Electron microscope laboratories coat non-conducting specimens with a few nanometres of metal for imaging, or of carbon for X-ray analysis. Simple coaters give coarse grain, and many need parts swapped between the two jobs. These users need a bench-top high vacuum coater that sputters metal and evaporates carbon thread in one chamber. It should run from a recipe, end each run at the set film thickness, and let the operator watch the specimens. Pumps belong inside, and no oil may reach the specimens.

We build laboratory instruments, with our own machining, sheet metal, welding, assembly and leak testing. Regular suppliers cover castings, mouldings, printed parts, springs, rubber, glass, ceramics, plating and circuit boards.

| Subject | Target or limit |
|---|---|
| Output | 300 a year |
| Cost of parts | €15,000 at most |
| Size, shut | 350 wide, 650 deep, 720 mm high at most |
| Mass | 75 kg at most |
| Specimens | at least 20 pin stubs, head 12.7, pin 3.2 mm |
| Metal source to table | adjustable from 40 to 90 mm |
| Table | turns, and tilts at least 50° each way |
| Metal | foil targets 54 mm across, 0.1 to 0.3 mm thick |
| Carbon | at least 3 coatings without opening |
| Vacuum | 5 × 10⁻⁵ mbar within 20 minutes |
| Window under vacuum | strength at least 5 times the stress |
| Connections | 230 V, 10 A socket; argon and nitrogen at 0.5 bar in 6 mm tube; no cooling water |
| Room | 15 to 30 °C |
| Safety | IEC 61010-1 |

# The design

**Two sources over one table**

I start with the table, because it sizes the chamber. In one ring of radius 43, twenty stubs with 12.7 mm heads would stand less than 1 mm apart, too close for tweezers, so I use two rings. A 104 mm table takes 14 holes on a radius of 43 and 10 on a radius of 28, so 24 in all. Tilted, its rim sweeps about 61 mm round the tilt axis, and open shutters must stand beside it. That leads to a room 200 wide, 150 deep and 195 mm high under an arched roof.

Both sources must be ready at once. Upright heads with 116 mm flanges, side by side, would have their axes 58 mm off centre, outside the table's 52 mm radius. I lean them 25° each way instead, and the table tilts to face the one in use. If the metal target stood no deeper in the room than the carbon electrodes, a table facing it would come no nearer than 51 mm, and 40 is asked. A longer nose on the metal head therefore brings the target 11 mm further in, and its shutter has a shorter arm to pass below. The target's middle is then at z 434. With the table level, its top travels from 344 to 398, which gives 36 to 90 mm.

**Fitting the pumps behind a 350 mm front**

The chamber body is 240 mm wide and the diaphragm pump 142 over its heads. Side by side they need 382 mm, so the pump goes low at the rear. A turbo pump under the chamber would take the place of the lift, which hangs 145 mm below it. The turbo therefore lies behind the chamber, with both source supplies on a shelf above. At 5 × 10⁻⁵ mbar its 70 l/s carries away at most 0.0035 mbar l/s of outgassing. Neither pump is oil-sealed. The ram's seals and the stage's worms and bearings run in PFPE vacuum grease, and whether its oil stays off the specimens is still to be tested.

The chamber holds about 3.6 litres of metal: 10 kg in aluminium, 28 kg in stainless steel. With the machine estimated at 65 kg, stainless would bring it to about 83, over the limit. A casting saves chips but risks pores through sealing walls. I mill it from a 6061 billet, with the room and roof on the five-axis machine.

**A glass door that seals itself**

Air presses on the area inside the seal with about 3.9 kN. For a square plate held 226 mm apart, 0.29 × 0.1 MPa × (226/15)² gives 6.6 MPa in 15 mm glass. Toughened glass bears 50 MPa for good, so the margin is 7.6. At 12 mm the stress is 10.3 MPa and the margin just misses 5.

The glass squeezes a 5 mm cord by 1.2 mm and lands on a PET cushion, 0.5 mm off the metal rim. Even if the cushion took the whole load it would see only 1.4 MPa. The hinges and the latch's catch sit on posts dowelled to the chamber, so the painted covers carry none of the door's load. The hinge pins have play, which lets the air seat the glass.

**Moving things in the vacuum**

A 20 mm stainless ram carries the stage through the floor in two bronze bushes and two O-rings. A welded bellows would leak less, but over a 70 mm stroke it costs far more than greased rings, and the cost limit decides. The lead screw stands 32 mm beside the ram. Its peak of 160 N therefore makes 5.1 N m, or 148 N on each of two bushes 34.5 mm apart. Two rods, which also hold the motor's plate, pass through the carriage with 0.2 mm of room all round and only stop it turning.

Tilt and rotation could be driven by shafts through the wall, but these would need joints that follow both lift and tilt. Canned gear motors inside need only wires. Both axes use the same 30:1 worm set. The worm's lead angle is 4.6°, whose tangent of 0.08 is below the expected friction of 0.14, so the table stays put without current. A motor's 0.02 N m gives 0.02 × 30 × 0.35 = 0.21 N m at the table. The film is measured by a quartz crystal in the middle of the table, held still inside the hollow spindle, where it faces the source as the specimens do.

Each source needs a shutter. Two motors would mean two sealed shafts. One finger between the shutters pushes either aside, and springs pull them shut. That saves a motor and a feedthrough, and both can't be opened together.

**Heat, voltage and carbon thread**

The sputter supply gives 1000 V × 0.15 A = 150 W, and I allow half of that as heat in the target. Without water, the heat must leave through the insulator. A PEEK ring of the same size, 6 mm thick, would need about 670 K across it. Aluminium nitride needs about 1 K, and the joints bring the estimate to 35 K, still to be tested. A thermistor on the head pauses coating when it gets too hot.

The foil is held by a bayonet ring on 3° ramps, which take up the range of thickness. An earthed shield stands 2 mm off the ring, too close for plasma to burn between them.

For carbon, five copper electrodes in a W give four spans, 29.6 mm between centres. In a straight line these would need 118 mm, and the port is 76. A small board pulses one span at a time.

**Making 300 a year**

No large tool pays at this number. The chassis is laser-cut and folded steel, zinc plated. Front cover, hood and console are aluminium sheet, rolled or folded, welded to 4.76 mm cheeks and powder coated; the side panels are folded steel. Stage and heads are turned and milled, mostly in bare aluminium, stainless steel, copper and bronze; the sputter flange is nickel plated, so that the shield's thread doesn't gall. Polished stainless liners lift out for scrubbing, the roof's only once the metal head is off. I buy pumps, gauge, valves, motors, supplies, screen, feedthroughs, bearings and glass.

Door and hood act on safety switches with two contacts each. Either of two channels drops the contactor of both source supplies, and the stage and shutter motors. A vacuum switch separately enables the sputter supply.

Assembly starts with feet and diaphragm pump on the base, then the side frames, saddle and wired supply shelf. The chamber gets its seals, door posts, turbo, gauge and gas manifold on the bench, and slides in from the front. Rear liner, baffle, shutters and the ram's guide go in through the door opening, and the lift comes from below. Stage, floor liner and table follow through the door opening. The two heads follow, and a helium leak test with a plate over the door opening. Rear panel, deck, front cover, console, hood and side panels close the cabinet. The door comes last, and its catch is set with the chamber pumped down.

**Check against the brief**

- Output: the processes suit 300 a year; the hours for machining and assembly have yet to be worked out.
- Cost: not costed; the parts must be priced against the €15,000 before release. The single shutter motor, O-rings on the ram, like worm drives and absence of moulds serve it.
- Size: met, 300 × 589 × 638 mm, from the console's nose to the hood hinges.
- Mass: 65 kg is an estimate; to be weighed.
- Specimens: met, 24 stubs.
- Distance: met, 40 to 98 mm with the table facing the metal source. The target is 109 mm from the centre of the roof's arch, and the table's top 32 mm from the tilt axis. This axis goes from 23 mm below that centre to 41 mm above it, so the far end is 109 + 23 × cos 25° − 32 = 98 mm and the near end 109 − 41 × cos 25° − 32 = 40 mm.
- Table: met, endless rotation and 60° each way. To clear the shutters, the controller must end the lift 6 mm early when the table faces the metal source, and 16 mm early when it is level or tilted otherwise; no mechanical stop does this, so the controller's limit must be proved before release, also after lost motor steps. That leaves 7 and 5 mm beside the rim, enough for the stubs' heads, and specimens that stand above these lower the limit by as much. A table facing the carbon thread stays at least 60 mm from it.
- Targets: met by the ramps, 0.1 to 0.3 mm.
- Carbon: met in number, four spans for the three coatings asked; the film that one span gives is to be measured.
- Recipe and film: screen, controller and crystal are there, but the recipe software isn't in the model yet. The end at the set thickness and the grain need trial runs. The glass door and a lamp let the operator watch.
- Vacuum: to be tested.
- Window: met, 7.6 times.
- Connections: met. Rated 800 W is 3.5 A, behind a 6 A breaker, with 6 mm gas unions and no water. A carbon pulse of 30 A at up to 30 V briefly makes it (350 + 900) / 230 = 5.4 A plus losses, still under 10 A.
- Room: to be tested at 30 °C, with the fan and the head's cooling.
- Safety: to be tested to IEC 61010-1. There is no stop button, and the mains switch is at the rear, which I expect to be questioned; the buyer must be asked whether a stop button is wanted at the front. The instructions have the rear switch or the plug kept within the operator's reach, as that standard asks of an instrument on a mains cord.

Other trade-offs remain. The open hood reaches about 1.07 m above the bench, so a shelf above may be in its way. Long metal runs may pause to cool.

design.py (build123d, millimetres) builds the pieces and their assembly, and ends with product, the parts list, where each made piece names the folder of its shop programs. Its other words: bodies: what moves as one, the first standing still; joins: how the copies of a body hold; joints: a tree, each at 0 in the pose drawn; stops: copies that meet at the end of a range; couples: gears, screws, belts and cables; followers: pushed along until they touch; springs: their two ends; cables: drawn only; order: each copy with the way it comes from, and how far; show: about six seconds of the product at work; slings: cloth or cord fast to two bodies; yearly: how many are made in a year; spec: the ratings, loads, sizes and flows of such a product; aside: pushed off its place meanwhile; drives: what moves each axis; tools: tool points with their payload; unit: two parts of one bought reducer or screw; harnesses: wires and cables with their ends, holds and runs, cut to length. Part 1 of 8:

FILE: design.py
"""Bench-top high vacuum sputter and carbon thread coater."""

from functools import cache
from math import asin, atan, cos, degrees, pi, radians, sin, sqrt, tan

from build123d import *


X, Y, Z = Vector(1, 0, 0), Vector(0, 1, 0), Vector(0, 0, 1)
SIDES = (-1, 1)  # left, right
CUT = Mode.SUBTRACT
CLEAR = {2: 2.4, 3: 3.4, 4: 4.5, 5: 5.5, 6: 6.6, 8: 9}  # clearance holes
SUNK = {2: 4.5, 3: 6, 4: 8, 5: 10, 6: 11}  # counterbores
PITCH = {2: 0.4, 3: 0.5, 4: 0.7, 5: 0.8, 6: 1, 8: 1.25, 10: 1.5, 12: 1.75, 16: 2}  # coarse threads
GAS_THREAD = (9.73, 0.907)  # ISO 228 G1/8
RUN_OUT, RELIEF = 3, 2  # pitches of core hole under a blind thread, and of groove where a turned thread meets a shoulder
FINE_RELIEF = 1.1  # the groove behind a short fine thread
INSERTS = {3: (3.65, 6), 5: (6.04, 10)}  # DIN 8140 wire inserts, in the threads that the operator undoes: tapped size and length
PRESS = 0.02  # seats for pins and bushes are reamed so much under
SENSOR_D, SENSOR_PITCH, SENSOR_GAP = 8, 1, 0.5  # switches and sensors have one M8 x 1 barrel; the gap is set by its thread


def polar(r, angle):
    return r * cos(radians(angle)), r * sin(radians(angle))


def ring_of(r, count, start=0):
    return [polar(r, start + 360 * k / count) for k in range(count)]


def corners(u, v):
    return [(a * u, b * v) for a in SIDES for b in SIDES]


def at(point, way=Z, x_dir=None):
    """The place at a point whose z axis runs along way."""
    return Plane(origin=point, x_dir=x_dir, z_dir=way).location


# ---------------------------------------------------------------- sizes: covers
# The cabinet's front is y = 0. A course is a list of flats and (radius, angle) bends, seen from the right.
HALF, DEPTH, TOP, SKIRT = 150, 460, 638, 23
CHEEK, SKIN, PANEL, EDGE_R = 4.76, 1.9, 1.52, 3
EDGE_BREAK = 0.3  # the covers' cut edges are broken by so much before they are coated; drawn square
INNER, FALL = HALF - CHEEK, 1  # the top falls toward the door by this angle


def crown(y):
    """The height of the cabinet's top."""
    return TOP - (DEPTH - y) * tan(radians(FALL))


def under_hood(x, y):
    """A place on the hood's inner face; its z axis points down, its y axis to the front."""
    return Pos(x, y, crown(y)) * Rot(180 + FALL, 0, 0) * Pos(0, 0, SKIN)


BROW, KNEE, CHIN_R = 484, 285, 442  # the front is upright from the brow to the knee, then curves under
CHIN_A = degrees(asin((KNEE - SKIRT) / CHIN_R))
CHIN_Y = CHIN_R * (1 - cos(radians(CHIN_A)))
FRONT_COURSE = ((CHIN_Y, SKIRT), 90 + CHIN_A, [(CHIN_R, -CHIN_A), BROW - KNEE])
SEAM_Y, SEAM_GAP = 170, 0.9
SEAM = [(0, BROW), (42, 495), (80, 516), (112, 546), (143, 589), (SEAM_Y, crown(SEAM_Y))]  # between cheek and hood
SWEEP = [(DEPTH, 592), (406, 550), (324, 468), (245, 362), (194, 252), (166, 146), (153, SKIRT)]  # the cheek's rear edge
HOOD_LIP, HOOD_LEAN, HOOD_BOW, HOOD_R = (2, 488), 14, (700, -10), 26
RIB_X, RIB_T, RIB_H, RIB_L, RIB_TAPER, RIB_TIP = 110, 3.04, 20, 375, 90, 6
HOOD_VENT_Y, HOOD_VENT_D, HOOD_VENT_PITCH, HOOD_VENTS = 230, 2, 5, (29, 9)
SIDE_VENT_AT, SIDE_VENT, SIDE_VENT_PITCH, SIDE_VENTS = (381.5, 72), (43, 3), (50, 10.2), (2, 7)
CONSOLE_HALF, CONSOLE_NOSE, CONSOLE_RISE, CONSOLE_SLOPE, CONSOLE_R = 130, -116, 84, 29, 62
CONSOLE_COURSE = ((CONSOLE_NOSE, SKIRT), CONSOLE_RISE, [(CONSOLE_R, CONSOLE_SLOPE - CONSOLE_RISE), 126.5])
CONSOLE_STEP = (47, 2)  # the heel is raised behind this y, by so much
CONSOLE_BAR, CONSOLE_BAR_T, CONSOLE_BAR_Y, CONSOLE_BAR_L, CONSOLE_BAR_PITCH = 12.7, 6.35, -30, 130, 100
CONSOLE_BAR_X = CONSOLE_HALF - CHEEK - CONSOLE_BAR / 2
TONGUE_HALF, TONGUE_SCREWS = 100, [(x, 110) for x in (-75, 0, 75)]
LUG_W, LUG_TIP, TOE_LUG_Y, TOE_LUG_T, PANEL_FLANGE = 20, 7, 100, 3.04, 30
LUG_SHIM = (9, 4.3, 1.5)  # the front cover slides on with this much room, which shims then take up
SCREEN_W, SCREEN_H, SCREEN_UP, USB_AT = 156, 94, 53, (96, -42)
SCREEN_STUDS, STUD_L, STUD_TAP, STUD_FLANGE = corners(88, 22), 10, 6, 1  # weld studs, which leave the outer face unmarked
USB_HOLE, USB_L = (14.6, 7.2), 24
SCREEN = (Pos(0, CONSOLE_NOSE + CONSOLE_R * (sin(radians(CONSOLE_RISE)) - sin(radians(CONSOLE_SLOPE))),
              SKIRT + CONSOLE_R * (cos(radians(CONSOLE_SLOPE)) - cos(radians(CONSOLE_RISE))))
          * Rot(CONSOLE_SLOPE, 0, 0) * Pos(0, SCREEN_UP, 0))

# ---------------------------------------------------------------- sizes: chassis
BASE_Z, BASE_T, BASE_FRONT = 26, 6.35, 92
BASE_TOP = BASE_Z + BASE_T
FRAME_X, FRAME_T, FRAME_TOP, FLANGE, FLANGE_X = 138, 3.04, 601, 24, 123  # FLANGE_X: the line of the flanges' screws
FRAME_IN = FRAME_X - FRAME_T
FRAME_POST_Y, FRAME_NOSE_Z, FRAME_SLANT = 150, 170, 20
FRAME_WINDOWS, FRAME_WINDOW_R = ((352, 432, 50, 125), (175, 337, 55, 142), (180, 312, 260, 385), (180, 425, 465, 570)), 10  # y and z, from and to; the second bares the pump's heads
RAIL_WINDOW = (345, 432, 140, 228)  # on the right, a hand reaches breaker and fuses here
PANEL_X, PANEL_FRONT, PANEL_BACK = 144.5, 140, 458
REAR_Y = PANEL_BACK - PANEL  # outer face of the rear panel
FRAME_BACK = REAR_Y - PANEL
DECK_TOP = FRAME_TOP + PANEL
PANEL_TOP = DECK_TOP + PANEL
LUG_Z = PANEL_TOP + LUG_SHIM[2]
FOOT_Y, FOOT_H, FOOT_STUD = (128, 420), 15, 25
FRAME_FOOT_Y, REAR_SCREW_Z, LUG_Y, DECK_SCREW_Y, LUG_T = (155, 275, 395), (70, 320, 575), (200, 430), 300, 6.35
TOE_SCREWS, LUG_SCREWS, REAR_SCREWS, FEET = ([(s * FLANGE_X, v) for s in SIDES for v in row] for row in ([TOE_LUG_Y], LUG_Y, REAR_SCREW_Z, FOOT_Y))
PANEL_SCREW_Z, HANGER_Z, HANGER_HOLE = REAR_SCREW_Z[:-1], REAR_SCREW_Z[-1], 10  # the uppermost screws hold the rear panel alone, and the side panels pass over their heads
PANEL_SCREWS, HANGER_SCREWS = ([(s * FLANGE_X, z) for s in SIDES for z in row] for row in (PANEL_SCREW_Z, [HANGER_Z]))
SADDLE_Y, SADDLE_SCREWS = (32, 168), [(55, 215), (145, 215)]
SADDLE_DROP, SADDLE_WINDOW = 30, (-46, 72, 48, 140, 8)  # the lift and the feedthroughs hang through it
CHAMBER_SCREWS = [(s * 108, y) for s in SIDES for y in (48, 150)]
SHELF_Z, SHELF_T, SHELF_Y, SHELF_SCREWS = 442, 1.9, (178, 448), [(215, 427), (415, 427)]
GROMMET_D, GROMMET_BORE, GROMMET_LIP = 16, 9, 0.8
SOURCE_CABLES, GRIPS, GRIP_THREAD, GRIP_H = (7, 9), [(-s * 55, 580) for s in SIDES], (20, 1.5, 8), 27  # each head's cable swings across the bay to a gland on the far side
LOOM_Y, LOOM_SLOT = 432, (90, 18)  # the cables pass the shelf here
SMALL_CLIP, LARGE_CLIP, CLIP_WALL, CLIP_T = (3.6, 11), (13, 16), 2.3, 1.6  # the bundle, and its distance from the screw
LOWER_CLIPS, RIDGE_CLIP_AT = [(y, 160) for y in (320, 225)], (-7, 128)
HOOD_EARTH, DECK_GROMMET = (60, 415), (-92, LOOM_Y)
EYE_T, EYE_H, EYES, LOCK_T = 0.75, 10, {4: (8, 8.5, 4.3), 6: (11, 10.5, 5)}, 0.5  # ring terminals: ring, reach and barrel
NUTS = {3: (5.5, 2.4), 4: (7, 3.2), 5: (8, 4.7), 6: (10, 5.2), 8: (13, 6.8)}
WASHER_M4, WASHER_M6, SPRING_WASHER = (9, 4.3, 0.8), (12, 6.4, 1.6), (11.8, 6.1, 1.6)
SUPPLY_X, SUPPLY_BACK, SUPPLY_SIZES, SUPPLY_HOLES = 66, 405, ((114, 200, 80), (102, 178, 41)), corners(40, 80)  # sputter, thread
SUPPLY_STRIP, SUPPLY_STRIP_Z = (80, 12, 16), 16  # a supply's terminal strip
SUPPLY_AT = [(s * SUPPLY_X, SUPPLY_BACK - size[1] / 2) for s, size in zip(SIDES, SUPPLY_SIZES)]
LOW_SUPPLY_AT, LOW_SUPPLY_HOLES = (290, 200), corners(75, 25)
BOARD_T, BOARD_R, STANDOFF = 1.6, 2, 10
CONTROLLER_AT, CONTROLLER, CONTROLLER_HOLES = (380, 325), (110, 170), [(u, v) for u in (-50, 0, 50) for v in (-80, 0, 80) if u or v]
OSCILLATOR_AT, OSCILLATOR, OSCILLATOR_HOLES = (130, 165), (60, 40), corners(25, 15)
HEADER_U, HEADER_V = 47, 77  # the controller's headers stand along its edges: u toward the door, v up
HEADERS = {**{name: (HEADER_U, v) for name, v in (("argon", 68), ("vent", 57), ("metering", 46), ("lamp", 35), ("thermistor", 24), ("gauge", 12), ("shutter", -17), ("stage", -50))},
           **{name: (-HEADER_U, v) for name, v in (("vacuum", 69), ("contactor", 58), ("guards", 45), ("mirror", 31), ("fan", 15), ("turbo", -18), ("backing", -42), ("power", -64))},
           **{name: (u, -HEADER_V) for name, u in (("lift", 33), ("home", 15), ("oscillator", -14), ("screen", -32))},
           **{name: (u, HEADER_V) for name, u in (("index", 31), ("sputter", 16), ("thread", -20))}}
CRYSTAL_JACK, OSCILLATOR_HEADER = (23, 0), (-24, 0)
PULSER_AT, PULSER, PULSER_HOLES = (70, 492), (110, 80), corners(50, 35)  # the pulse board stands behind the shelf's wall: u to the left, v up
PULSER_POSTS = [(PULSER_AT[0] - u, PULSER_AT[1] + v) for u, v in PULSER_HOLES]
PULSER_BLOCKS, BLOCK_V, BLOCK_PITCH = {"plus": (-33, 2), "supply": (-9, 2), "minus": (22, 3)}, 32, 9.52  # screw terminals: u and poles
PULSER_POLES = {name: [u + BLOCK_PITCH * (k - (poles - 1) / 2) for k in range(poles)] for name, (u, poles) in PULSER_BLOCKS.items()}
PULSER_HEADERS = {"controller": (49, 3), "trim": (-49, 12)}
PUMP_AT, PUMP_FEET, PUMP_FOOT_T, BUFFER_H = (-25, 255), corners(55, 85), 4, 20
EXHAUST_AT, EXHAUST_Y, SWIVEL = (-81, 109), 332, (14, 4, 21)  # the exhaust's elbow: height, floor and mouth
PUMP = Pos(*PUMP_AT, BASE_TOP + BUFFER_H)
PUMP_OUTLET = Vector(EXHAUST_AT[0], EXHAUST_Y, EXHAUST_AT[1]) - PUMP.position
FAN_Z, FAN_T, FAN_HOLES = 300, 25, corners(41.25, 41.25)
GUARD_R, GUARD_SLOT, GUARD_ROWS = 44, 4, range(-35, 36, 7)
REAR_VENT_Z, REAR_VENTS, DECK_VENTS = 500, (4, 9), (3, 5)
INLET_AT, INLET_HOLE, EARTH_AT, ROCKER = (80, 85), (27.5, 47.5), (35, 70), Pos(0, 15, 2)
RAIL_AT, RAIL_L, RAIL_SCREW_X, RAIL_H = (-10, 180), 170, 76, 7.5
TERMINAL_W, TERMINAL_L, TERMINAL_H, END_STOP_W, BREAKER = 5.2, 47.7, 42, 6, (17.8, 85, 68, 45, 44, 1)
BREAKER_U, CONTACTOR_U, TERMINAL_X = -52, -15, [20 + TERMINAL_W * k for k in range(9)]  # along the rail
CONTACTOR, MIRROR_BLOCK = (45, 58, 73, 34.8, 51.1, 4), (22, 20)  # its mirror contact stands on its nose
DUCT_AT, DUCT, DUCT_WALL, DUCT_HOLES = (-70, 330), (25, 40, 90), 1.5, ring_of(25, 2, 90)  # the mains rise past the fan in it, on the side away from the controller
DUCT_SCREWS = [(DUCT_AT[0] + u, DUCT_AT[1] + v) for u, v in DUCT_HOLES]
REST_Y, REST_HALF, REST_T = 172, 105, 2  # the deck's upright edge, on whose trim the hood rests
REST_Z = crown(REST_Y) - SKIN - REST_T
HOOD_SWITCH_AT, HOOD_SWITCH_Z, SWITCH_L, SWITCH_THREAD = (92, 245), 624, 32, 30
ACTUATOR, ACTUATOR_SIZE, ACTUATOR_EAR, ACTUATOR_HOLES = under_hood(*HOOD_SWITCH_AT), (13, 36, 5), 2, ring_of(13, 2, 90)  # the hood switch's magnet, in a case on two studs
SENSOR_L, SENSOR_THREAD = 40, 36
HOOD_HINGE_X, HOOD_HINGE_Z, HOOD_HINGE_R, HOOD_HINGE_HOLES = (-75, 75), 604, 8, corners(18, 18)  # 6 N m of friction hold the hood's 3.6; 21 N lift it
HOOD_LEAF, HOOD_LEAF_T, HOOD_LEAF_SEAT, HOOD_LEAF_HOLE, HOOD_HINGE_SPLIT, HOOD_PIN = 30, 7, 7.32, (6.4, 12.8), 7.2, 8
BASE_LEAF_HOLES, FLAP_HOLES = ([(x + u, HOOD_HINGE_Z + v) for x in HOOD_HINGE_X for u, v in HOOD_HINGE_HOLES if v * way > 0] for way in SIDES)
BACKING_T, BACKING_Z, BACKING_SCREWS, HOOD_BAR_W = 6.35, (548, 598), [(s * 105, 555) for s in SIDES], 19  # tapped plates behind the hinges
STRAP, STRAP_L, STRAP_END, STRAP_AT = (12, 1), 254, 8, [(s * FLANGE_X, DECK_SCREW_Y) for s in SIDES]  # two straps stop the hood upright
HOOD_STUDS = [under_hood(*place) for place in STRAP_AT]
CLINCH, BULKHEAD_D, BOARD_HOLE = {4: (5.4, 7.9), 5: (6.4, 8.7)}, 12.2, 3.2  # clinch nuts: shank and body

# ---------------------------------------------------------------- sizes: chamber
ROOM_W, ROOM_D, ROOM_H, ROOM_R, ROOM_CHAMFER = 200, 150, 195, 12, (22, 28)
SEAL_Y, FLOOR, ARCH_R, RIM = -1, 255, 115, 11
ARCH_Z, ROOM_BACK = FLOOR + ROOM_H - ARCH_R, SEAL_Y + ROOM_D
BODY_HALF, BODY_Z, BODY_FRONT, BODY_BACK, RIDGE = 120, 235, 6, 173, 482
CHAMBER_EARTH, GROOVE_ENTRY = (-90, 265), 8.5
CUSHION_W, CUSHION_T, RIM_GAP, RIM_EDGE = 4, 1.5, 0.5, 0.4  # the glass lands on a plastic cushion round the rim, so far off the metal
RIM_Y, CUSHION_Y = SEAL_Y + RIM_GAP, SEAL_Y + CUSHION_T
DOOR_CORD, DOOR_GROOVE_AT, DOOR_GROOVE = 5, 5.5, (8, 3.3, 60)  # a dovetail: floor, depth and flank angle
SOURCE_A, SOURCE_S, SOURCE_BORE, SOURCE_D, SOURCE_SCREW_R = 25, 140, 76, 116, 52
SOURCE_SCREWS, PILOT_D = ring_of(SOURCE_SCREW_R, 2, 90), SOURCE_BORE - 0.3
SOURCE_SEAL, SOURCE_GROOVE = (80, 2), 81  # the ring is stretched into a groove in the roof, and stays there when its head comes off
STAGE_Y = 70
SPUTTER, CARBON = (Pos(0, STAGE_Y, ARCH_Z) * Rot(0, s * SOURCE_A, 0) * Pos(0, 0, SOURCE_S) for s in SIDES)
PORT_AT, PORT_BORE, PORT_COVER_D, PORT_SCREW_R, BLANK_T = (77, 360), 50, 82, 34.5, 24.7
COVER_GRIP, BLANK_GRIP, COVER_SUNK = CHEEK - 3.2, 18, 6.5  # under and round the screws' heads
PORTS = [at((s * BODY_HALF, *PORT_AT), s * X, Z) for s in SIDES]
COVER_HOLES, BLANK_HOLES, BLANK_SEAL = ring_of(PORT_SCREW_R, 3), ring_of(PORT_SCREW_R, 3, 60), (53, 3)
TURBO_BORE, GAUGE_BORE, SHAFT_BORE, GAS_BORE = 70, 24, 8.5, 3
LAMP_Y, ROOF_SCREWS = 24, ((4, 10), (3, 122))  # size and y
LAMP, LAMP_HOLES, LAMP_T, LAMP_H, LAMP_TAIL, LAMP_THREAD = Pos(0, LAMP_Y, RIDGE), ring_of(11.5, 2), 4, 12, 10, (8, 0.75)
LAMP_FLANGE, LAMP_NECK = 31, 15
LIGHT_D, LIGHT_L, LIGHT_BORE, LIGHT_SEAT, LIGHT_PAD, LIGHT_SEAL = 10, 28, 8.5, (10.2, 29), 0.5, (13, 2.8)  # the light guide and its seats
FEEDTHROUGH_AT, FEEDTHROUGH_D, FEEDTHROUGH_H = (55, 105), 26, 22
SPOT_DEPTH, FEED_SPOT, COAX_SPOT, MOUTH_EDGE = 0.1, 27, 18, 0.25  # both feedthroughs seal on lapped seats in the floor
FEEDTHROUGH = Pos(*FEEDTHROUGH_AT, FLOOR - SPOT_DEPTH)
FEED_T, FEED_STUD, FEED_NECK, FEED_FLATS, FEED_SCREW_Z, FEED_SLOT = 4, (16, 1.5, 19), (19, 10), 17, 7, (11, 19.5)
FEED_SEAL, FEED_COUPLING, FEED_NOSE = (18, 2), (12, 1), -32  # an M12 plug couples to each end
PLUG_D, PLUG_IN, STAGE_PLUG_TOP, LOOM_PLUG = 14.5, 5, 13, (-64, -24)
COAX_AT, COAX_STUD, COAX_FLANGE, COAX_H, COAX_SEAL = (50, 129), (8, 1, 22), (17, 2.5), 6, (9.5, 2)  # the crystal's own feedthrough
COAX = Pos(*COAX_AT, FLOOR - SPOT_DEPTH)
SPOT_FACES = [(FEEDTHROUGH, FEED_STUD, FEED_SPOT), (COAX, COAX_STUD, COAX_SPOT)]
LINER_T, LINER_Y, LINER_HALF, LINER_SCREWS = 0.61, (3, 134), 98, [(s * 52, 30) for s in SIDES]
LINER_FLAT, LINER_SLOPE, LINER_WALL, LINER_LIP, LINER_TAB_Z, LINER_TAB = 72, 48, 104, 15, 86, (54, 6)
LINER_GAP_HALF, LINER_GAP_Y, LINER_GAP_R, ROOF_LINER_A = 29, STAGE_Y - 37, 14, 55
LINER_NOTCH = (-68, 99)  # the stage's ribbons roll on the floor here, clear of any cut edge
BAFFLE_CORNER, BAFFLE_TOP, BAFFLE_SLOT, BAFFLE_SLOT_AT = ((71, FLOOR + 3), FLOOR + 27), 349, (20, 4), (45, 318)
BAFFLE_GAP, BAFFLE_HALF, BAFFLE_SCREWS = 10, 92, [(s * 72, 330) for s in SIDES]
REAR_LINER_GAP, REAR_LINER_HALF, REAR_LINER_TAB, REAR_LINER_SCREWS = 5, 95, (337, 381), [(s * 76, 343) for s in SIDES]

# ---------------------------------------------------------------- sizes: pumping and gas
WEB = 3.9  # a centring ring, face to face
KF25, KF16 = (40, 26.2), (30, 17.2)  # ISO 2861: rim and recess
CLAMP_25, CLAMP_16, CLAMP_BOLT, CLAMP_LUG = (KF25[0], 32, 55), (KF16[0], 22, 45), 8, 9  # flange, bore and outside of each clamp
TURBO_Z, TURBO_INLET, TURBO_BACKING, CLAW_R, CLAW_H = 300, 68, (76, 109), 55, 22.9
TURBO_PORT = at((0, BODY_BACK, TURBO_Z), Y, X)
TURBO = TURBO_PORT * Pos(0, 0, WEB)
CLAWS = [TURBO_PORT * Rot(0, 0, 45 + 90 * k) * Pos(CLAW_R, 0, 0) for k in range(4)]
FORELINE_Y, ELBOW = BODY_BACK + WEB + TURBO_BACKING[1], 40
FORELINE = at((TURBO_BACKING[0] + WEB / 2, FORELINE_Y, TURBO_Z), X, Z)
HOSE_X, HOSE_TOP, NOZZLE_L, HOSE_R, HOSE_A = TURBO_BACKING[0] + WEB + ELBOW, TURBO_Z - 28, 20, 160, 45  # hoses bend round ten diameters
HOSE_WAY = Vector(-sin(radians(HOSE_A)), 0, -cos(radians(HOSE_A)))
PUMP_INLET = Vector(HOSE_X, FORELINE_Y, HOSE_TOP - NOZZLE_L) + HOSE_R * Vector(-1 - HOSE_WAY.Z, 0, HOSE_WAY.X) + NOZZLE_L * HOSE_WAY
TUBE, TUBE_R, GAS_LOOP_Y, GAS_LOOP_RISE, GAS_RISE, EXHAUST_ARCH_Z, EXHAUST_Z = (6, 4), 60, 355, 44, 17, 140, 50  # loops let the pump shake and the rear panel come back
GAUGE_AT, STUB_L, STUB_T, STUB_HOLES, STUB_SEAL = (-70, 390), 32, 6, ring_of(25, 4, 45), (28, 2.5)
STUB_FLANGE, STUB_NECK = 60, 28
GAUGE_PORT = at((GAUGE_AT[0], BODY_BACK, GAUGE_AT[1]), Y, -X)
GAUGE_JOINT = GAUGE_PORT * Pos(0, 0, STUB_L + WEB / 2)
GAS_X, GAS_Z, GAS_PITCH, MANIFOLD_SIZE, MANIFOLD_SCREW_X, MANIFOLD_GRIP = 72, 385, 14, (64, 60, 26), 26, 33
MANIFOLD = Pos(GAS_X, BODY_BACK, GAS_Z)
GAS_PORTS = [(GAS_X + s * GAS_PITCH, GAS_Z) for s in SIDES]
BULKHEADS = [*[(x, z + GAS_RISE) for x, z in GAS_PORTS], (EXHAUST_AT[0] + 2 * TUBE_R, EXHAUST_Z)]  # vent gas, argon, exhaust
VALVE_PORT, VALVE_SCREW, VALVE_Y, VALVE_BORE, VALVE_FOOT, GAS_SEAT = 4, 13, 33, 2.5, 5, (9.4, 1.5)
RELIEF_VALVE = at((-GAS_PITCH, 24, -MANIFOLD_SIZE[2] / 2), -Z, Y)  # limits the vent gas to 135 N on the latched door
VENT_JET, VENT_BORE, VENT_JET_L = at((-GAS_PITCH, 47, 0), Y, X), 0.5, 5  # the pressure rises by 11 mbar/s; the spinning turbo pump bears 15
VACUUM_SWITCH, VACUUM_SWITCH_L, VACUUM_SWITCH_SEAL = at((-86, BODY_BACK, 310), Y, X), 46, (10, 2)
VALVES = [Pos(GAS_PITCH, VALVE_Y, MANIFOLD_SIZE[2] / 2), Pos(-GAS_PITCH, VALVE_Y, MANIFOLD_SIZE[2] / 2),
          Pos(GAS_PITCH, VALVE_Y - 2 * VALVE_PORT, -MANIFOLD_SIZE[2] / 2) * Rot(0, 180, 0)]  # argon, vent, metering

# ---------------------------------------------------------------- sizes: door
DOOR_W, DOOR_H, DOOR_Z, DOOR_T, DOOR_R, DOOR_EDGE, GLASS_T = 256, 250, 359, 8, 7, 0.8, 15
WINDOW_W, WINDOW_H, WINDOW_R, WINDOW_UP = 199, 193, 20, 2
GLASS_W, GLASS_H, DOOR_BACK = DOOR_W - 1, DOOR_H - 4, SEAL_Y - GLASS_T
DOOR_MID = DOOR_BACK - DOOR_T / 2
HINGE_X, HINGE_Y, HINGE_R, HINGE_H, HINGE_PITCH, HINGE_BASE = 137.5, -11, 5.5, 56, 172, 4
HINGES = [Pos(HINGE_X, HINGE_Y, DOOR_Z + s * HINGE_PITCH / 2) for s in SIDES]
HINGE_SCREW_Z, LEAF_SCREW_Z, LEAF_T, HINGE_GAP = (7, 21), (-20, 20), 3.5, 0.5
HINGE_PIN, HINGE_EYE, DOOR_LEDGE = (5, 30), (5.1, 16), 3.5
DOOR_FLOAT, DOOR_SINK, DOOR_SAG = 0.7, 0.3, 0.16  # the door's play out and in on its pins, and the drop of its free edge
LATCH_FLOAT = 0.7  # vented, with all play taken up, the glass stands so far off its cushion; the seal stands 1.2 proud of this
DOOR_SWING = 2 * degrees(atan((-HINGE_Y - HINGE_BASE) / HINGE_R))  # the leaf's flank meets the block's base
LATCH_Z, LATCH_T, LATCH_SWING, LATCH_STOP_R = 360, 10, 40, 10  # the pivot stands level with the catch, so that the hook draws the door straight in
LATCH = Pos(-DOOR_W / 2, DOOR_MID, LATCH_Z)
LEVER_L, LEVER_HALF, LEVER_TOP, LEVER_WAIST, LEVER_TIP, LEVER_FRONT, LEVER_BACK, LEVER_HOLE_Z = 63, 5, 20, 15, (-2, 4), 6, 10, 15
LEVER_HEEL, LEVER_HEEL_Z = 18, (-24, 3.5)  # the hook's back, which brings the magnet up to its switch
LATCH_GAP, LATCH_EYE, LATCH_SUNK, LATCH_PIN, LATCH_PIN_IN, LATCH_GROOVE = 0.5, 5.1, (9.3, 5.8), (3, 10), 7, 3.5
SWITCH_MAGNET, MAGNET_SEAT, LATCH_PIVOT_D, WAVE_WASHER = (6, 5), 6.1, 5, (10, 5.3)
MAGNET_Y = LEVER_HEEL - SWITCH_MAGNET[1]
CATCH_AT, CATCH_HEAD, CATCH_L, KEEPER_R, KEEPER_Z, KEEPER_KNEE = (-10.5, 358), (20, 3), 15.5, 7, (336, 366), 347
CATCH_SHANK, CATCH_PIN, KEEPER_T, LATCH_FLARE = 8, 5.9, 5.5, 1
CATCH_THROW = 0.5  # the catch bolt's pin is eccentric: turning it sets the latch's draw by so much either way
PAD_X, PAD_Y, PAD_R, PAD_GAP = 127.5, -0.5, 4.2, 2  # the posts' pads pass through the front panel and stand proud of it
PADS = {-1: [KEEPER_Z], 1: [(hinge.position.Z - 25, hinge.position.Z + 26) for hinge in HINGES]}  # z from and to, left and right
DOOR_SWITCH_AT, DOOR_SWITCH_Y = (-133, 343), 0
POST_X, POST_BACK, POST_SINK, POST_SCREW_Y, POST_SCREW_Z = 144.5, 24, 9, 15, (255, 303, 405)
POST_PIN, POST_PINS = (4, 16), [(POST_SCREW_Y, z) for z in (268, 420)]  # dowels locate the posts on the chamber
POST_SLOT, POST_SLOT_DEPTH = 6, 9  # the upper dowel stands in an upright slot of its own width, so that the dowels' distance may stray

# ---------------------------------------------------------------- sizes: stage
TABLE_D, TABLE_T, TABLE_UP, STUB_RINGS, TABLE_SCREWS = 104, 8, 24, ((43, 14), (28, 10)), ring_of(13, 2, 90)
TABLE_RECESS, TABLE_WEB, STUB_PIN, STUB_HOLE, STUBS_AT = 32, 4, 3.2, 3.3, (0, 144, 252)
TABLE_BORE, SPINDLE_BORE, SPINDLE_FLANGE, SPINDLE_PILOT = 19, 7, (32, 4), 3
TILT_Z, TILT_RANGE, LIFT_DOWN, LIFT_UP = 318, 60, 6, 64
STAGE = Pos(0, STAGE_Y, TILT_Z)  # where the table's axis crosses the tilt axis
TILT_BACK, TILT_SLANT = 40, 45
TILT_STOP_R, TILT_PIN, TILT_PIN_IN, TILT_GROOVE = 10, (3, 8), 5, 2.3  # the tilt finds its zero from this stop
TILT_GEAR = at((0, TILT_BACK, 0), Y, (-sin(radians(TILT_SLANT)), 0, -cos(radians(TILT_SLANT))))
GEARS = [STAGE, STAGE * TILT_GEAR]  # two like worm drives: wheel about z, worm along y
MODULE, TEETH, WORM_D, WHEEL_W, BACKLASH, PRESSURE_A = 0.8, 30, 10, 5, 0.12, 20
WORM_LEAD, CENTRES = pi * MODULE, (MODULE * TEETH + WORM_D) / 2
WHEEL_LEAD = pi * TEETH * WORM_D
CASE_D, CASE_HALF, CASE_FACE, WHEEL_ROOM, CASE_SCREWS = 44, 13, 17, 27, ring_of(19, 3, 90)
BEARING_Z, WHEEL_SCREW_Z, WORM_SCREW_Z = (-8.5, 9), 5.3, 5
BEARING_SEAT, BEARING_SHOULDER, BEARING_W, END_FLOAT = 19.01, 16.5, 5, 0.15  # 19 H7, in which a 6800 bearing slides
COVER_SPIGOT, WORM_ROOM, CASE_CORNER, TRUNNION_D = WHEEL_ROOM - 0.05, 12.5, 4.5, 8
JOURNAL_D, COLLAR_D, SLIP, TRUNNION_WAY, TRUNNION_END, KEY_WAY = 10.005, 12.5, 0.02, 13, -23.5, 4  # 10 k5 for the bearings
WHEEL_HUB, WHEEL_FLAT_R, WHEEL_FLAT = 17, 4.5, (WHEEL_SCREW_Z - 2.5, WHEEL_SCREW_Z + 2.5)
WORM_ENDS, WORM_NECK, WORM_FOOT, WORM_HUB_Z, MOTOR_SHAFT = (CASE_FACE - 5, CASE_FACE + 6), 7.8, 2, 8, 4
WORM_CHAMFER = (WORM_D - WORM_NECK) / 2 + MODULE  # both ends, to below the root, so that the thread runs out blunt
WORM_BLANK = [(0, WORM_ENDS[0]), (WORM_NECK / 2, WORM_ENDS[0]), (WORM_D / 2 + MODULE, WORM_ENDS[0] + WORM_CHAMFER),
              (WORM_D / 2 + MODULE, WORM_ENDS[1] - WORM_CHAMFER), (WORM_NECK / 2, WORM_ENDS[1]), (0, WORM_ENDS[1])]
TILT_COVER, SPINDLE_COVER, CASE_BACK, CASE_LEAD_IN, BOSS_HALF = (47, 3), (52, 6), 12, 0.3, 8
GEAR_MOTOR, TILT_BOSS = at((CENTRES, -CASE_FACE, 0), Y, X), TILT_BACK - CASE_HALF - 1
MOTOR_D, MOTOR_L, TILT_MOTOR_L, MOTOR_FLANGE, MOTOR_HOLES = 24, 42, 34, 3, corners(10, 10)
MOTOR_BODY, MOTOR_CAP, MOTOR_SLIT, MOTOR_SQUARE = 23, 19, (10, 10.8), 25  # a cap over the encoder, slit across its underside, clamps on the body
YOKE_TOP, YOKE_T, YOKE_R, YOKE_OUT, YOKE_SCREWS = -34, 12, 14, 28, [(-19, 33), (-19, 47)]
YOKE_BORE, YOKE_GRIP, YOKE_ARM, YOKE_BEND, YOKE_LEAD_IN = 14, 6, (-10, 24), 6, 0.5
TILT_FOOT = ((-YOKE_OUT, YOKE_TOP), (-1, YOKE_TOP), (-1, -8), (-YOKE_OUT, -12))  # x and z
LEAD_CLAMP_AT, LEAD_CLAMP_W, LEAD_CLAMP_T, LEAD_DROP, CORE_D = (-9, -CASE_FACE, 5), 9, 4, 6, 0.9  # each motor has a ribbon of six cores
LEAD_CLAMP = STAGE * at(LEAD_CLAMP_AT, -Y, X)
LEAD_GROOVE, LEAD_GROOVE_T = (-LEAD_DROP - 3, -LEAD_DROP + 3), CORE_D - 0.1
RIBBON_HEEL, RIBBON_TOE, NARROW, WIDE = 3.5, 1.5, (LEAD_DROP, 6), (8.5, 11)  # for one ribbon and for both: the groove's distance from the screw, and its width
TILT_LOOP_Y, LIFT_LOOP_Y, LIFT_LOOP_SKEW = 21, 46, 12  # the tilt's loop lies between socket and tilt case; the lift's, askew, passes behind the tilt motor
HEAD_CLAMP, YOKE_CLAMP = at((0, TILT_LOOP_Y - NARROW[0], -CASE_HALF), -Z, X), at((-19, TILT_LOOP_Y - NARROW[0], YOKE_TOP), Z, -X)
CASE_CLAMP = at((-YOKE_OUT, LIFT_LOOP_Y - WIDE[0], -26), -X, -Z)
LIFT_LOOP = Pos(-YOKE_OUT, STAGE_Y + LIFT_LOOP_Y, FLOOR) * Rot(0, 0, LIFT_LOOP_SKEW)
FLOOR_CLAMP = LIFT_LOOP * Pos(26, WIDE[0])
CRYSTAL_SPRING = (6, 0.55)  # outside and wire
CRYSTAL_Z, HOLDER_FOOT = 41, -21
CRYSTAL, CRYSTAL_SEAT, CRYSTAL_CAP, CRYSTAL_ROOF, CRYSTAL_EYE = (14, 0.3), 14.2, (18.4, 5.5), 0.8, 11
HOLDER_D, HOLDER_STEM, HOLDER_ROOM, HOLDER_HEAD_Z = 16, 6.5, 12, TABLE_UP + 6
RETAINER_T, RETAINER_EYE, RETAINER_TAB, NOTCH_W = 1.52, (8, 10), 2.8, 3.2  # the retainer's tabs lie in two notches of the holder's rim
HOLDER_THREAD, HOLDER_THREAD_Z, POCKET_Z = (17, 0.75), CRYSTAL_Z - 4.5, CRYSTAL_Z - 2
HOLDER_TOP, CONTACT_Z = CRYSTAL_Z + 1.4, CRYSTAL_Z - CRYSTAL[1]  # with the cap off, the spring lifts the crystal by 1, and it is still in its pocket
CONTACT_RIM, CONTACT_T, CONTACT_DISH, CONTACT_L, CONTACT_VENT, CONTACT_PLATE = (13, 11.6), 1.1, 0.4, 5.7, 2, (8.3, 1, 0.8)
SPRING_POCKET = (6.2, -1.7)  # in the contact's shank: bore and floor
SLEEVE_H, SLEEVE_ROOM, SLEEVE_FLOOR, SLEEVE_EYE = 7.8, 8.5, 1.2, 2
CASE_FLOOR, HOLDER_SCREW_Z, HOLDER_FLAT = BEARING_Z[0] - 1, -17, (2.7, 5)  # a set screw on a flat keeps the holder from turning: radius and width
SOCKET_D, SOCKET_H, JACK_Z, JACK_FACE, JACK_T, PLUG_L = 22, 16, -11, 10, 2, 15
SOCKET_SCREWS, SOCKET_GRIP, WIRE_WAY = ring_of(7, 2), 2.5, 4.5
SLEEVE_Z, SIGNAL_Z = CRYSTAL_Z - 9.5, JACK_Z - CASE_HALF + 0.5  # the signal wire runs from the jack's pin to the contact plate
SPRING_Z, SOLDER_WAY = SLEEVE_Z + SLEEVE_FLOOR + CONTACT_PLATE[2], (7, -9.5)
HOLDER_BORES = ((4, CASE_FLOOR + 10), (3, HOLDER_FOOT))  # each with its lower end
JACK_THREAD, SMC_THREAD = (5, 0.5), (4.83, 0.794)  # SMC couples by 10-32 UNF
SMC_ELBOW, SMC_ELBOW_A = (6, 12, 11), -40  # the elbow plug sends the cable along the floor, under the tilted table: body, height and reach
JACK = STAGE * at((0, -JACK_FACE, JACK_Z - CASE_HALF), -Y, X)
RAM_D, GUIDE_T, GUIDE_L, GUIDE_D, GUIDE_HOLES, RAM_SEAL_Z, BUSH_T = 20, 6, 33, 34, ring_of(27, 3, 270), (-10, -17), 5
GUIDE = Pos(0, STAGE_Y, FLOOR)
GUIDE_FLANGE, GUIDE_HALF, BUSH_FLANGE = 67, 28, 28
RAM_CORD, RAM_GROOVE, GUIDE_GROOVE, GROOVE_W = 2.5, 24, 30.1, 3.3
GUIDE_SEAL_Z, GUIDE_LEAD_IN, BUSH_D, BUSH_SEAT = -13.5, 1, 24, 10
ROD_D, ROD_STUD = 9.6, 9  # the ram alone guides the carriage; the rods, 0.2 free all round, only keep it from turning
CARRIAGE_Z, CARRIAGE_T = FLOOR - GUIDE_L - BUSH_T - LIFT_UP, 12
RAM_L = TILT_Z + YOKE_TOP - YOKE_T - CARRIAGE_Z
LEAD_Y, LEAD, ROD_X, LIFT_PLATE_Z, LIFT_PLATE_T, HOME_AT = 102, 2, 34, 124, 6.35, (22, -30)
STEPPER_HOLES, NUT_HOLES = corners(15.5, 15.5), ring_of(8, 4, 45)
CARRIAGE_BUSH, CARRIAGE_GRIP, CARRIAGE_LEAD_IN, NUT_BORE, NUT_FLANGE, STEPPER_PILOT = (14, 10, 10), 5.5, 0.3, 10.4, 3.5, 22
CARRIAGE_EDGE, LIFT_PLATE_Y, LIFT_CORNER = [(30, STAGE_Y - LEAD_Y - 12), (ROD_X + 12, -8), (ROD_X + 12, 14)], (-40, 23), 6
CARRIAGE, LIFT = Pos(0, LEAD_Y, CARRIAGE_Z), Pos(0, LEAD_Y, LIFT_PLATE_Z)
HOME_BOLT, RAM_PIN, RAM_PIN_X, RAM_PIN_IN = (5, 8, 8, 3.5), (3, 8), 6.5, 5  # a steel head for the home sensor to see; the pin keeps the ram from turning
ROD_L, HOME = BODY_Z - LIFT_PLATE_Z - LIFT_PLATE_T, CARRIAGE * Pos(*HOME_AT, -CARRIAGE_T - HOME_BOLT[3] - LIFT_DOWN - SENSOR_GAP)
ROD_HEAD, ROD_FLATS, ROD_FLATS_Z = (10.5, ROD_L - 16), 8, (ROD_L - 14, ROD_L - 6)

# ---------------------------------------------------------------- sizes: shutters
SHUTTER_Z, PIVOT_X, SHUTTER_T, SHUTTER_OFF, SHUTTER_SWING = 363, 11.5, 0.91, 11, 50
SHUTTERS = at((0, ROOM_BACK, SHUTTER_Z), -Y, X)  # on the rear wall: x right, y up, z toward the door
BRACKET_T, BRACKET_SCREW_X, POST_UP, SPRING_PIN, SPRING_OFF = 6, 29, 21, (21, 27), 17.8
SHUTTER_SPRING, SPRING_POST, SLEEVE_D, SLEEVE_BORE, SLEEVE_L = (7, 0.6), 4, 4.4, 3.1, 6.5
SPRING_POST_L, SPRING_NECK, SPRING_NECK_W = 20, 2.8, 1.4  # both springs hook into the centre post's neck
SHUTTER_VEE, SHUTTER_SLIT, SHUTTER_HOLES = 4, 1, [polar(13, 90 - SOURCE_A + s * 52) for s in SIDES]
KNOB_OFF, PIVOT_STUD = SHUTTER_OFF + 1, 4.3
KNOB_D, KNOB_H, KNOB_FLUTE, KNOB_FLUTES = 17, 8, 8, ring_of(11.4, 7)
BRACKET_HALF, BRACKET_H, BRACKET_POST, BRACKET_LEAD_IN = 35, 10, 5, 0.2
PIVOT_D, PIVOT_SEAT, HUB_D = 6, 5, 12
SHUTTER_HEEL, SHUTTER_EDGE, SHUTTER_HOLE, BLADE_CORNER = ((-9, -5), (-4, -9), (8, -8)), (-18, 50), 3.2, 20

BLADE_R, SPUTTER_BLADE_R, BLADE_W, BLADE_L = 76, 65, 62, 102  # the sputter shutter passes below its head's longer nose
FINGER_UP, FINGER_R, FINGER_OFF, FINGER_T, FINGER_SWING = 35, 32, 1.5, 5, 95
FINGER = SHUTTERS * Pos(0, FINGER_UP, FINGER_OFF)
FINGER_HUB, FINGER_W, FINGER_PIN, FINGER_SLOT = 12, 8, (4, 12), (6, 2)  # the slot takes the shaft's two flats
SHAFT_D, SHAFT_HEAD, SHAFT_GROOVE, SHAFT_FLATS, SHAFT_SOCKET = 8, 11, 5.6, 2.5, 21
GLAND_D, GLAND_FLANGE = 34, 53
GLAND = at((0, BODY_BACK, SHUTTER_Z + FINGER_UP), Y, X)
GLAND_L, GLAND_BUSH, GLAND_HOLES, GLAND_SEAL, SHAFT_SEAL_Z = 40, 16, ring_of(22, 3, 90), (16, 2), (5, 11)
GLAND_T, INDEX_A, INDEX_Z, INDEX_R, INDEX_SEAT, INDEX_FLAT = 6, 215, 24, SHAFT_HEAD / 2 + SENSOR_GAP, (15, 18), (3.7, 8)  # the sensor of the finger's rest; flats by radius and width
INDEX = GLAND * Rot(0, 0, INDEX_A) * at((INDEX_R, 0, INDEX_Z), -X, Y)
MOTORS = [*[gear * GEAR_MOTOR for gear in GEARS], GLAND * Pos(0, 0, GLAND_L) * Rot(180, 0, 0)]  # rotation, tilt, shutters

# ---------------------------------------------------------------- sizes: sources
TARGET_D, TARGET_T, TARGET_Z = 54, 0.2, -31
SOURCE_T, PILOT_H, TOWER_H, TOWER_D = 12, 4, 17, 76  # 600 N close the seal; the thumb screws give 800, the air 530 more
THUMB_HEAD, THUMB_Z, THUMB_L = 16, (14, 26), 20  # a finger has 14 between head and cap
CAP_D, CAP_H, CAP_ROOF, SPIGOT_D, SPIGOT_H, CAP_WAYS = 60, 60, 9, 56, 8, [Vector(way) for way in ring_of(1, 3, 60)]
SHIELD_THREAD, FINE, SHIELD_KNURL = 71, 1, 10
SOCKET_THREAD, SOCKET_TAIL, PLUG_UP, PLUG_OUT = (20, 1.5), 9, 22, 42  # the connectors in the caps, with their elbow plugs
NOSE_Z, SHOULDER_Z, SHOULDER_D, THERMISTOR_AT, HEAD_EARTH = -21, -15, 73, polar(50, 50), polar(23, 120)  # the shield is screwed up to the nose's shoulder
PROBE_COUPLING, PROBE_Z, PROBE_PLUG_Z = (8, 1), (6, 14), (8, 40)  # the thermistor's M8 connector and its plug, from and to
CUP_D, CUP_Z, CUP_TOP, RING_D, RING_H, TARGET_SEAT = 58, TARGET_Z + TARGET_T, -11.5, 63, 8, 0.8
CATHODE_D, CUP_SCREW_R, CUP_SCREW_A, CUP_GRIP, CUP_SLOT = CUP_D - 0.15, 25.8, range(30, 360, 60), 4, 6.35  # six screws draw the cup's rim onto the stem with 6 kN
CUP_SCREWS = [polar(CUP_SCREW_R, a) for a in CUP_SCREW_A]
CUP_BORE, CUP_VENT, RING_EYE, RING_LIP, SHIELD_D, SHIELD_EYE, SHIELD_T, DARK_SPACE = 45.5, 1.5, 50, 1.3, 74.5, 52, 1.2, 2
RING_MAGNET, CENTRE_MAGNET, CATHODE_BUSH_D = (45, 35), 15, 36
BAYONET_A, BAYONET_PIN, BAYONET_Z, BAYONET_FOOT = (0, 120, 240), (2, 5), 4, 26.2  # three pins in the cup; the radius of their holes' floors
BAYONET_RAMP, BAYONET_W, BAYONET_END, BAYONET_ENTRY = 3, 2.6, -4.5, (5, 8.4)  # the ramps take targets of 0.1 to 0.3
BAYONET_PINS = [Rot(0, 0, a) * at((BAYONET_FOOT, 0, TARGET_Z + BAYONET_Z), X) for a in BAYONET_A]
MAGNET_Z, MAGNET_H, POLE_T, POLE_VENT = -28, 10, 5, 2
POLE_GAP, POLE_SPRING = 0.5, (21.6, 17.8, 1.2)  # the stem stays clear of the pole plate: only a wave washer's 30 N bear on the magnets
STEM_D, STEM_Z, STEM_TOP, CATHODE_SEAL = 12, MAGNET_Z + MAGNET_H + POLE_T + POLE_GAP, 44, (28, 2.5)
STEM_SEAT = (CATHODE_SEAL[0] + 2 * CATHODE_SEAL[1], 19)  # the air presses the stem's seal against the outer wall of this groove
INSULATOR_D, INSULATOR_BORE, INSULATOR_Z, INSULATOR_T, CATHODE_BORE, CATHODE_BUSH_T = 62, 20.3, -4, 6, 20, 6
CATHODE_BUSH_Z, WASHER_T, DISC_SPRING = TOWER_H + SPIGOT_H, 2.5, (25, 12.2, 1.5, 1.8)  # outside, bore, thickness and fitted height
ELECTRODE_BUSH, ELECTRODE_SEAL_ROOM, BUSH_VENT = (12, 4), 2.8, 1  # the bushes' heads; between their ends, deep in the flange, lies the seal
ELECTRODE_TOP, ELECTRODE_END, COLLAR_Z, CLAMP_T, CLAMP_LEAD_IN = 40, -20, -PILOT_H - ELECTRODE_BUSH[1], 2.5, 0.5
ELECTRODE_D, ELECTRODE_STEM, ELECTRODE_COLLAR = 10, 6, (14, 2)
ELECTRODE_FLATS, ELECTRODE_FLATS_Z, ELECTRODE_SPRING = 8, (-18, -12), (12.5, 6.2, 0.7, 0.78)  # the spring's 660 N load the PEEK with 19 MPa
ELECTRODE_EYE, ELECTRODE_BORE, ELECTRODE_LEAD_IN, ELECTRODE_SEAL_Z = ELECTRODE_STEM + 0.1, 9, 0.5, (SOURCE_T + SPIGOT_H - PILOT_H) / 2
SHADOW_D, SHADOW_T, SHADOW_EYE, SHADOW_GAP, SHADOW_SCREWS = 72, 0.91, 13, 8, ring_of(30, 2, 90)
SHADOW_Z = -PILOT_H - SHADOW_GAP
ELECTRODE_AT = [(19 if k % 2 else -9, 9.5 * (k - 2)) for k in range(5)]  # the thread runs in a W, so that no span touches another
ELECTRODES = [CARBON * at((x, y, 0), Z, (x, 0, 0)) for x, y in ELECTRODE_AT]

# ---------------------------------------------------------------- sizes: wiring
TIE_HOLE, TIE_SHANK, TIE_HEAD, TIE_H, TIE_WAY = (8, 4.8, 0.8), 1.4, (10, 6.4, 0.8), 4.5, (4, 2)  # self-clinching tie mounts, flush on the sheet's other face
BRIDGE_Y, BRIDGE_W, BRIDGE_Z, BRIDGE_T, BRIDGE_LEG, BRIDGE_RAMP, BRIDGE_KNEE = 326, 30, 222, 1.9, 24, 45, -62  # the cable bridge climbs over the low voltage supply
BRIDGE_TOP = BRIDGE_Z + (FRAME_IN + BRIDGE_KNEE) * tan(radians(BRIDGE_RAMP))
BRIDGE_SCREWS = {s: [(BRIDGE_Y + v, z) for v in (-7, 7)] for s, z in zip(SIDES, (BRIDGE_TOP + 15, BRIDGE_Z - 15))}
SHELF_UNDER, WALL_BACK, LANE_X = SHELF_Z - SHELF_T, SHELF_Y[0] + SHELF_T, 3  # the lane lies between the source supplies
LOOM_SLOTS = [*[Pos(s * SUPPLY_X, LOOM_Y) for s in SIDES], Pos(LANE_X, 345) * Rot(0, 0, 90)]  # mains; hood switch; the supplies' control cables
FRAME_TIES = {-1: {"feed": (420, 134, Z), "bond": (410, 280, Y), "gauge side": (335, 402, Y), "left": (250, 400, Z), "door": (163, 327, Y), "earth riser": (435, 520, Z)},  # y, z and the way of the bundle
              1: {"gas": (285, 402, Y), "bay": (200, 402, Y), "riser": (435, 480, Z), "top": (395, 579, Y), "nose": (128, 110, Y + Z), "toe": (132, 72, Y + Z)}}
TIES = {  # by sheet; a mount's x axis runs along its bundle
    **{sheet: {name: at((s * FRAME_IN, y, z), -s * X, way) for name, (y, z, way) in FRAME_TIES[s].items()} for sheet, s in zip(("Left frame", "Right frame"), SIDES)},
    "Cable bridge": {"bridge right": Pos(62, BRIDGE_Y, BRIDGE_Z), "bridge left": Pos(-45, BRIDGE_Y, BRIDGE_Z),
                     "ramp": Pos(BRIDGE_KNEE, BRIDGE_Y, BRIDGE_Z) * Rot(0, BRIDGE_RAMP, 0) * at((-62, 0, 0), Z, Y)},
    "Supply shelf": {**{name: at((x, y, SHELF_UNDER), -Z, way) for name, x, y, way in (("corner", 116, 375, Y), ("control", 62, 378, X), ("cross start", 104, 308, Y), ("cross right", 58, 275, X),
                                                                                     ("cross middle", -20, 275, X), ("cross left", -84, 275, X), ("gland", -54, 238, Y))},
                     "thread mains": Pos(0, LOOM_Y + 5, SHELF_Z), "lane": at((LANE_X, 280, SHELF_Z), Z, Y),
                     **{name: at((x, SHELF_Y[0], 505), -Y, X) for name, x in (("wall right", 78), ("wall middle", 32))}, "post": at((108, SHELF_Y[0], 462), -Y, Z),
                     **{name: at((x, WALL_BACK, 553), Y, X) for name, x in (("spans", 10), ("plus", 79))}, "set value": at((-14, WALL_BACK, 500), Y, Z)},
    "Rear panel": {name: at((x, FRAME_BACK, z), -Y, way) for name, x, z, way in (
        ("live", -20, 100, X), ("neutral", 88, 180, Z), ("rail right", -5, 240, X), ("duct foot", DUCT_AT[0], 268, Z), ("duct head", DUCT_AT[0], 395, Z),
        ("rail left", -103, 215, Z), ("feed plug", -103, 150, Z), ("fan side", 68, 255, Z))},
    "Deck": {"hood switch": at((HOOD_SWITCH_AT[0], 290, FRAME_TOP), -Z, Y), "hood earth": Pos(DECK_GROMMET[0] + 32, DECK_GROMMET[1], DECK_TOP)},
}
ENTRY_Z, ENTRY_D, ENTRY_L, COIL_Z, POLE_PITCH = 20.5, 3.8, 8, 62, CONTACTOR[0] / CONTACTOR[-1]  # where ferrules enter the rail's devices, above the rail
STRIP_PITCH, BARRIER_AT, BARRIER_POLES = 9.5, (98.5, 16), {"L": -4, "N": -3, "PE": -2, "-": 1, "+": 2}  # the supplies' terminals
TAB_T, TAB_L, INLET_L, INLET_TABS, SWITCH_TABS = 0.8, 8, 40, {"L": (7, 10), "N": (-7, 10), "PE": (0, -15)}, ring_of(5, 2, 90)  # IEC 61210 tabs
D_SUB, D_SUB_H = {9: (16.9, 25), 15: (25.2, 33.3)}, 6  # IEC 60807-3: the shell's width and the jack screws' distance
SHROUDS = {"JST XH 2": (7.3, 5.7, 5), "JST PH 6": (13.8, 4.5, 4.5), "Micro-Fit 3": (9.9, 3.9, 6), "pluggable 3.81 4": (16, 11, 6), "pluggable 3.81 5": (19.8, 11, 6)}  # the room that each plug takes
TURBO_SOCKET, GAUGE_SOCKET, PUMP_SOCKET, STEPPER_SOCKET = Pos(10, -67, 158), Pos(0, 0, 100), at((30, -10, 138), X, Y), at((21.15, 0, -29), X, Y)  # each on its own unit
SCREEN_SOCKET, SCREEN_USB = at((-30, 25, -SKIN - STUD_L - 14), -Z, X), at((50, 20, -SKIN - STUD_L - 8), X, Y)
CONTROL_SOCKET, OUTPUT_BUSH, OUTPUT_BUSH_SIZE, TRIM_SOCKET = Pos(38, -88, SUPPLY_SIZES[0][2]), Pos(0, 0, SUPPLY_SIZES[0][2]), (14, 6), Pos(39, -80, SUPPLY_SIZES[1][2])
SOCKET_COUPLING, COUPLING_Z = (18, 1), (4, 10)  # a head's plug is held on its socket by a ring nut


# ---------------------------------------------------------------- features
def block(x0, x1, y0, y1, z0, z1, mode=Mode.ADD):
    with Locations(((x0 + x1) / 2, (y0 + y1) / 2, (z0 + z1) / 2)):
        Box(abs(x1 - x0), abs(y1 - y0), abs(z1 - z0), mode=mode)


def rod(d, z0, z1, places=((0, 0),), mode=Mode.ADD):
    with Locations(*[(x, y, (z0 + z1) / 2) for x, y in places]):
        Cylinder(d / 2, abs(z1 - z0), mode=mode)


def bore(d, z0, z1, places=((0, 0),)):
    rod(d, z0, z1, places, CUT)


def drill(d, points, way, depth, mode=CUT):
    with Locations(*[at(point, way) for point in points]):
        rod(d, 0, depth, mode=mode)


def core(d, pitch=None):
    return round(d - (pitch or PITCH[d]) + 0.001, 1)


def tap(d, points, way, depth, pitch=None, run_out=RUN_OUT):
    """Blind threads, with their core holes drilled further."""
    drill(d, points, way, depth)
    drill(core(d, pitch), points, way, depth + run_out * (pitch or PITCH[d]))


def tap_for_insert(size, points, way, depth):
    tap(INSERTS[size][0], points, way, depth, PITCH[size])


def level(z, places=((0, 0),)):
    return [(x, y, z) for x, y in places]


def lead_in(part, size, *rims):
    """Chamfers the round edges of these (diameter, z)."""
    circles = part.edges().filter_by(GeomType.CIRCLE)
    chamfer([e for e in circles if any(abs(2 * e.radius - d) + abs(e.arc_center.Z - z) < 0.001 for d, z in rims)], size)


def countersink(size, points, way):
    """Seats for ISO 10642 heads; way points into the piece."""
    with Locations(*[at(point, way) for point in points]):
        Cone(1.12 * size, size / 2, 0.62 * size, align=(Align.CENTER, Align.CENTER, Align.MIN), mode=CUT)


def outline(points, r=0):
    with BuildSketch() as sketch:
        with BuildLine():
            Polyline(*points, close=True)
        make_face()
        if r:
            fillet(sketch.vertices(), r)
    return sketch.sketch


def both_halves(right, r):
    """An outline that is the same to the left as to the right."""
    return outline(right + [(-u, v) for u, v in right[::-1]], r)


def window(u0, u1, v0, v1, r):
    return outline([(u0, v0), (u1, v0), (u1, v1), (u0, v1)], r)
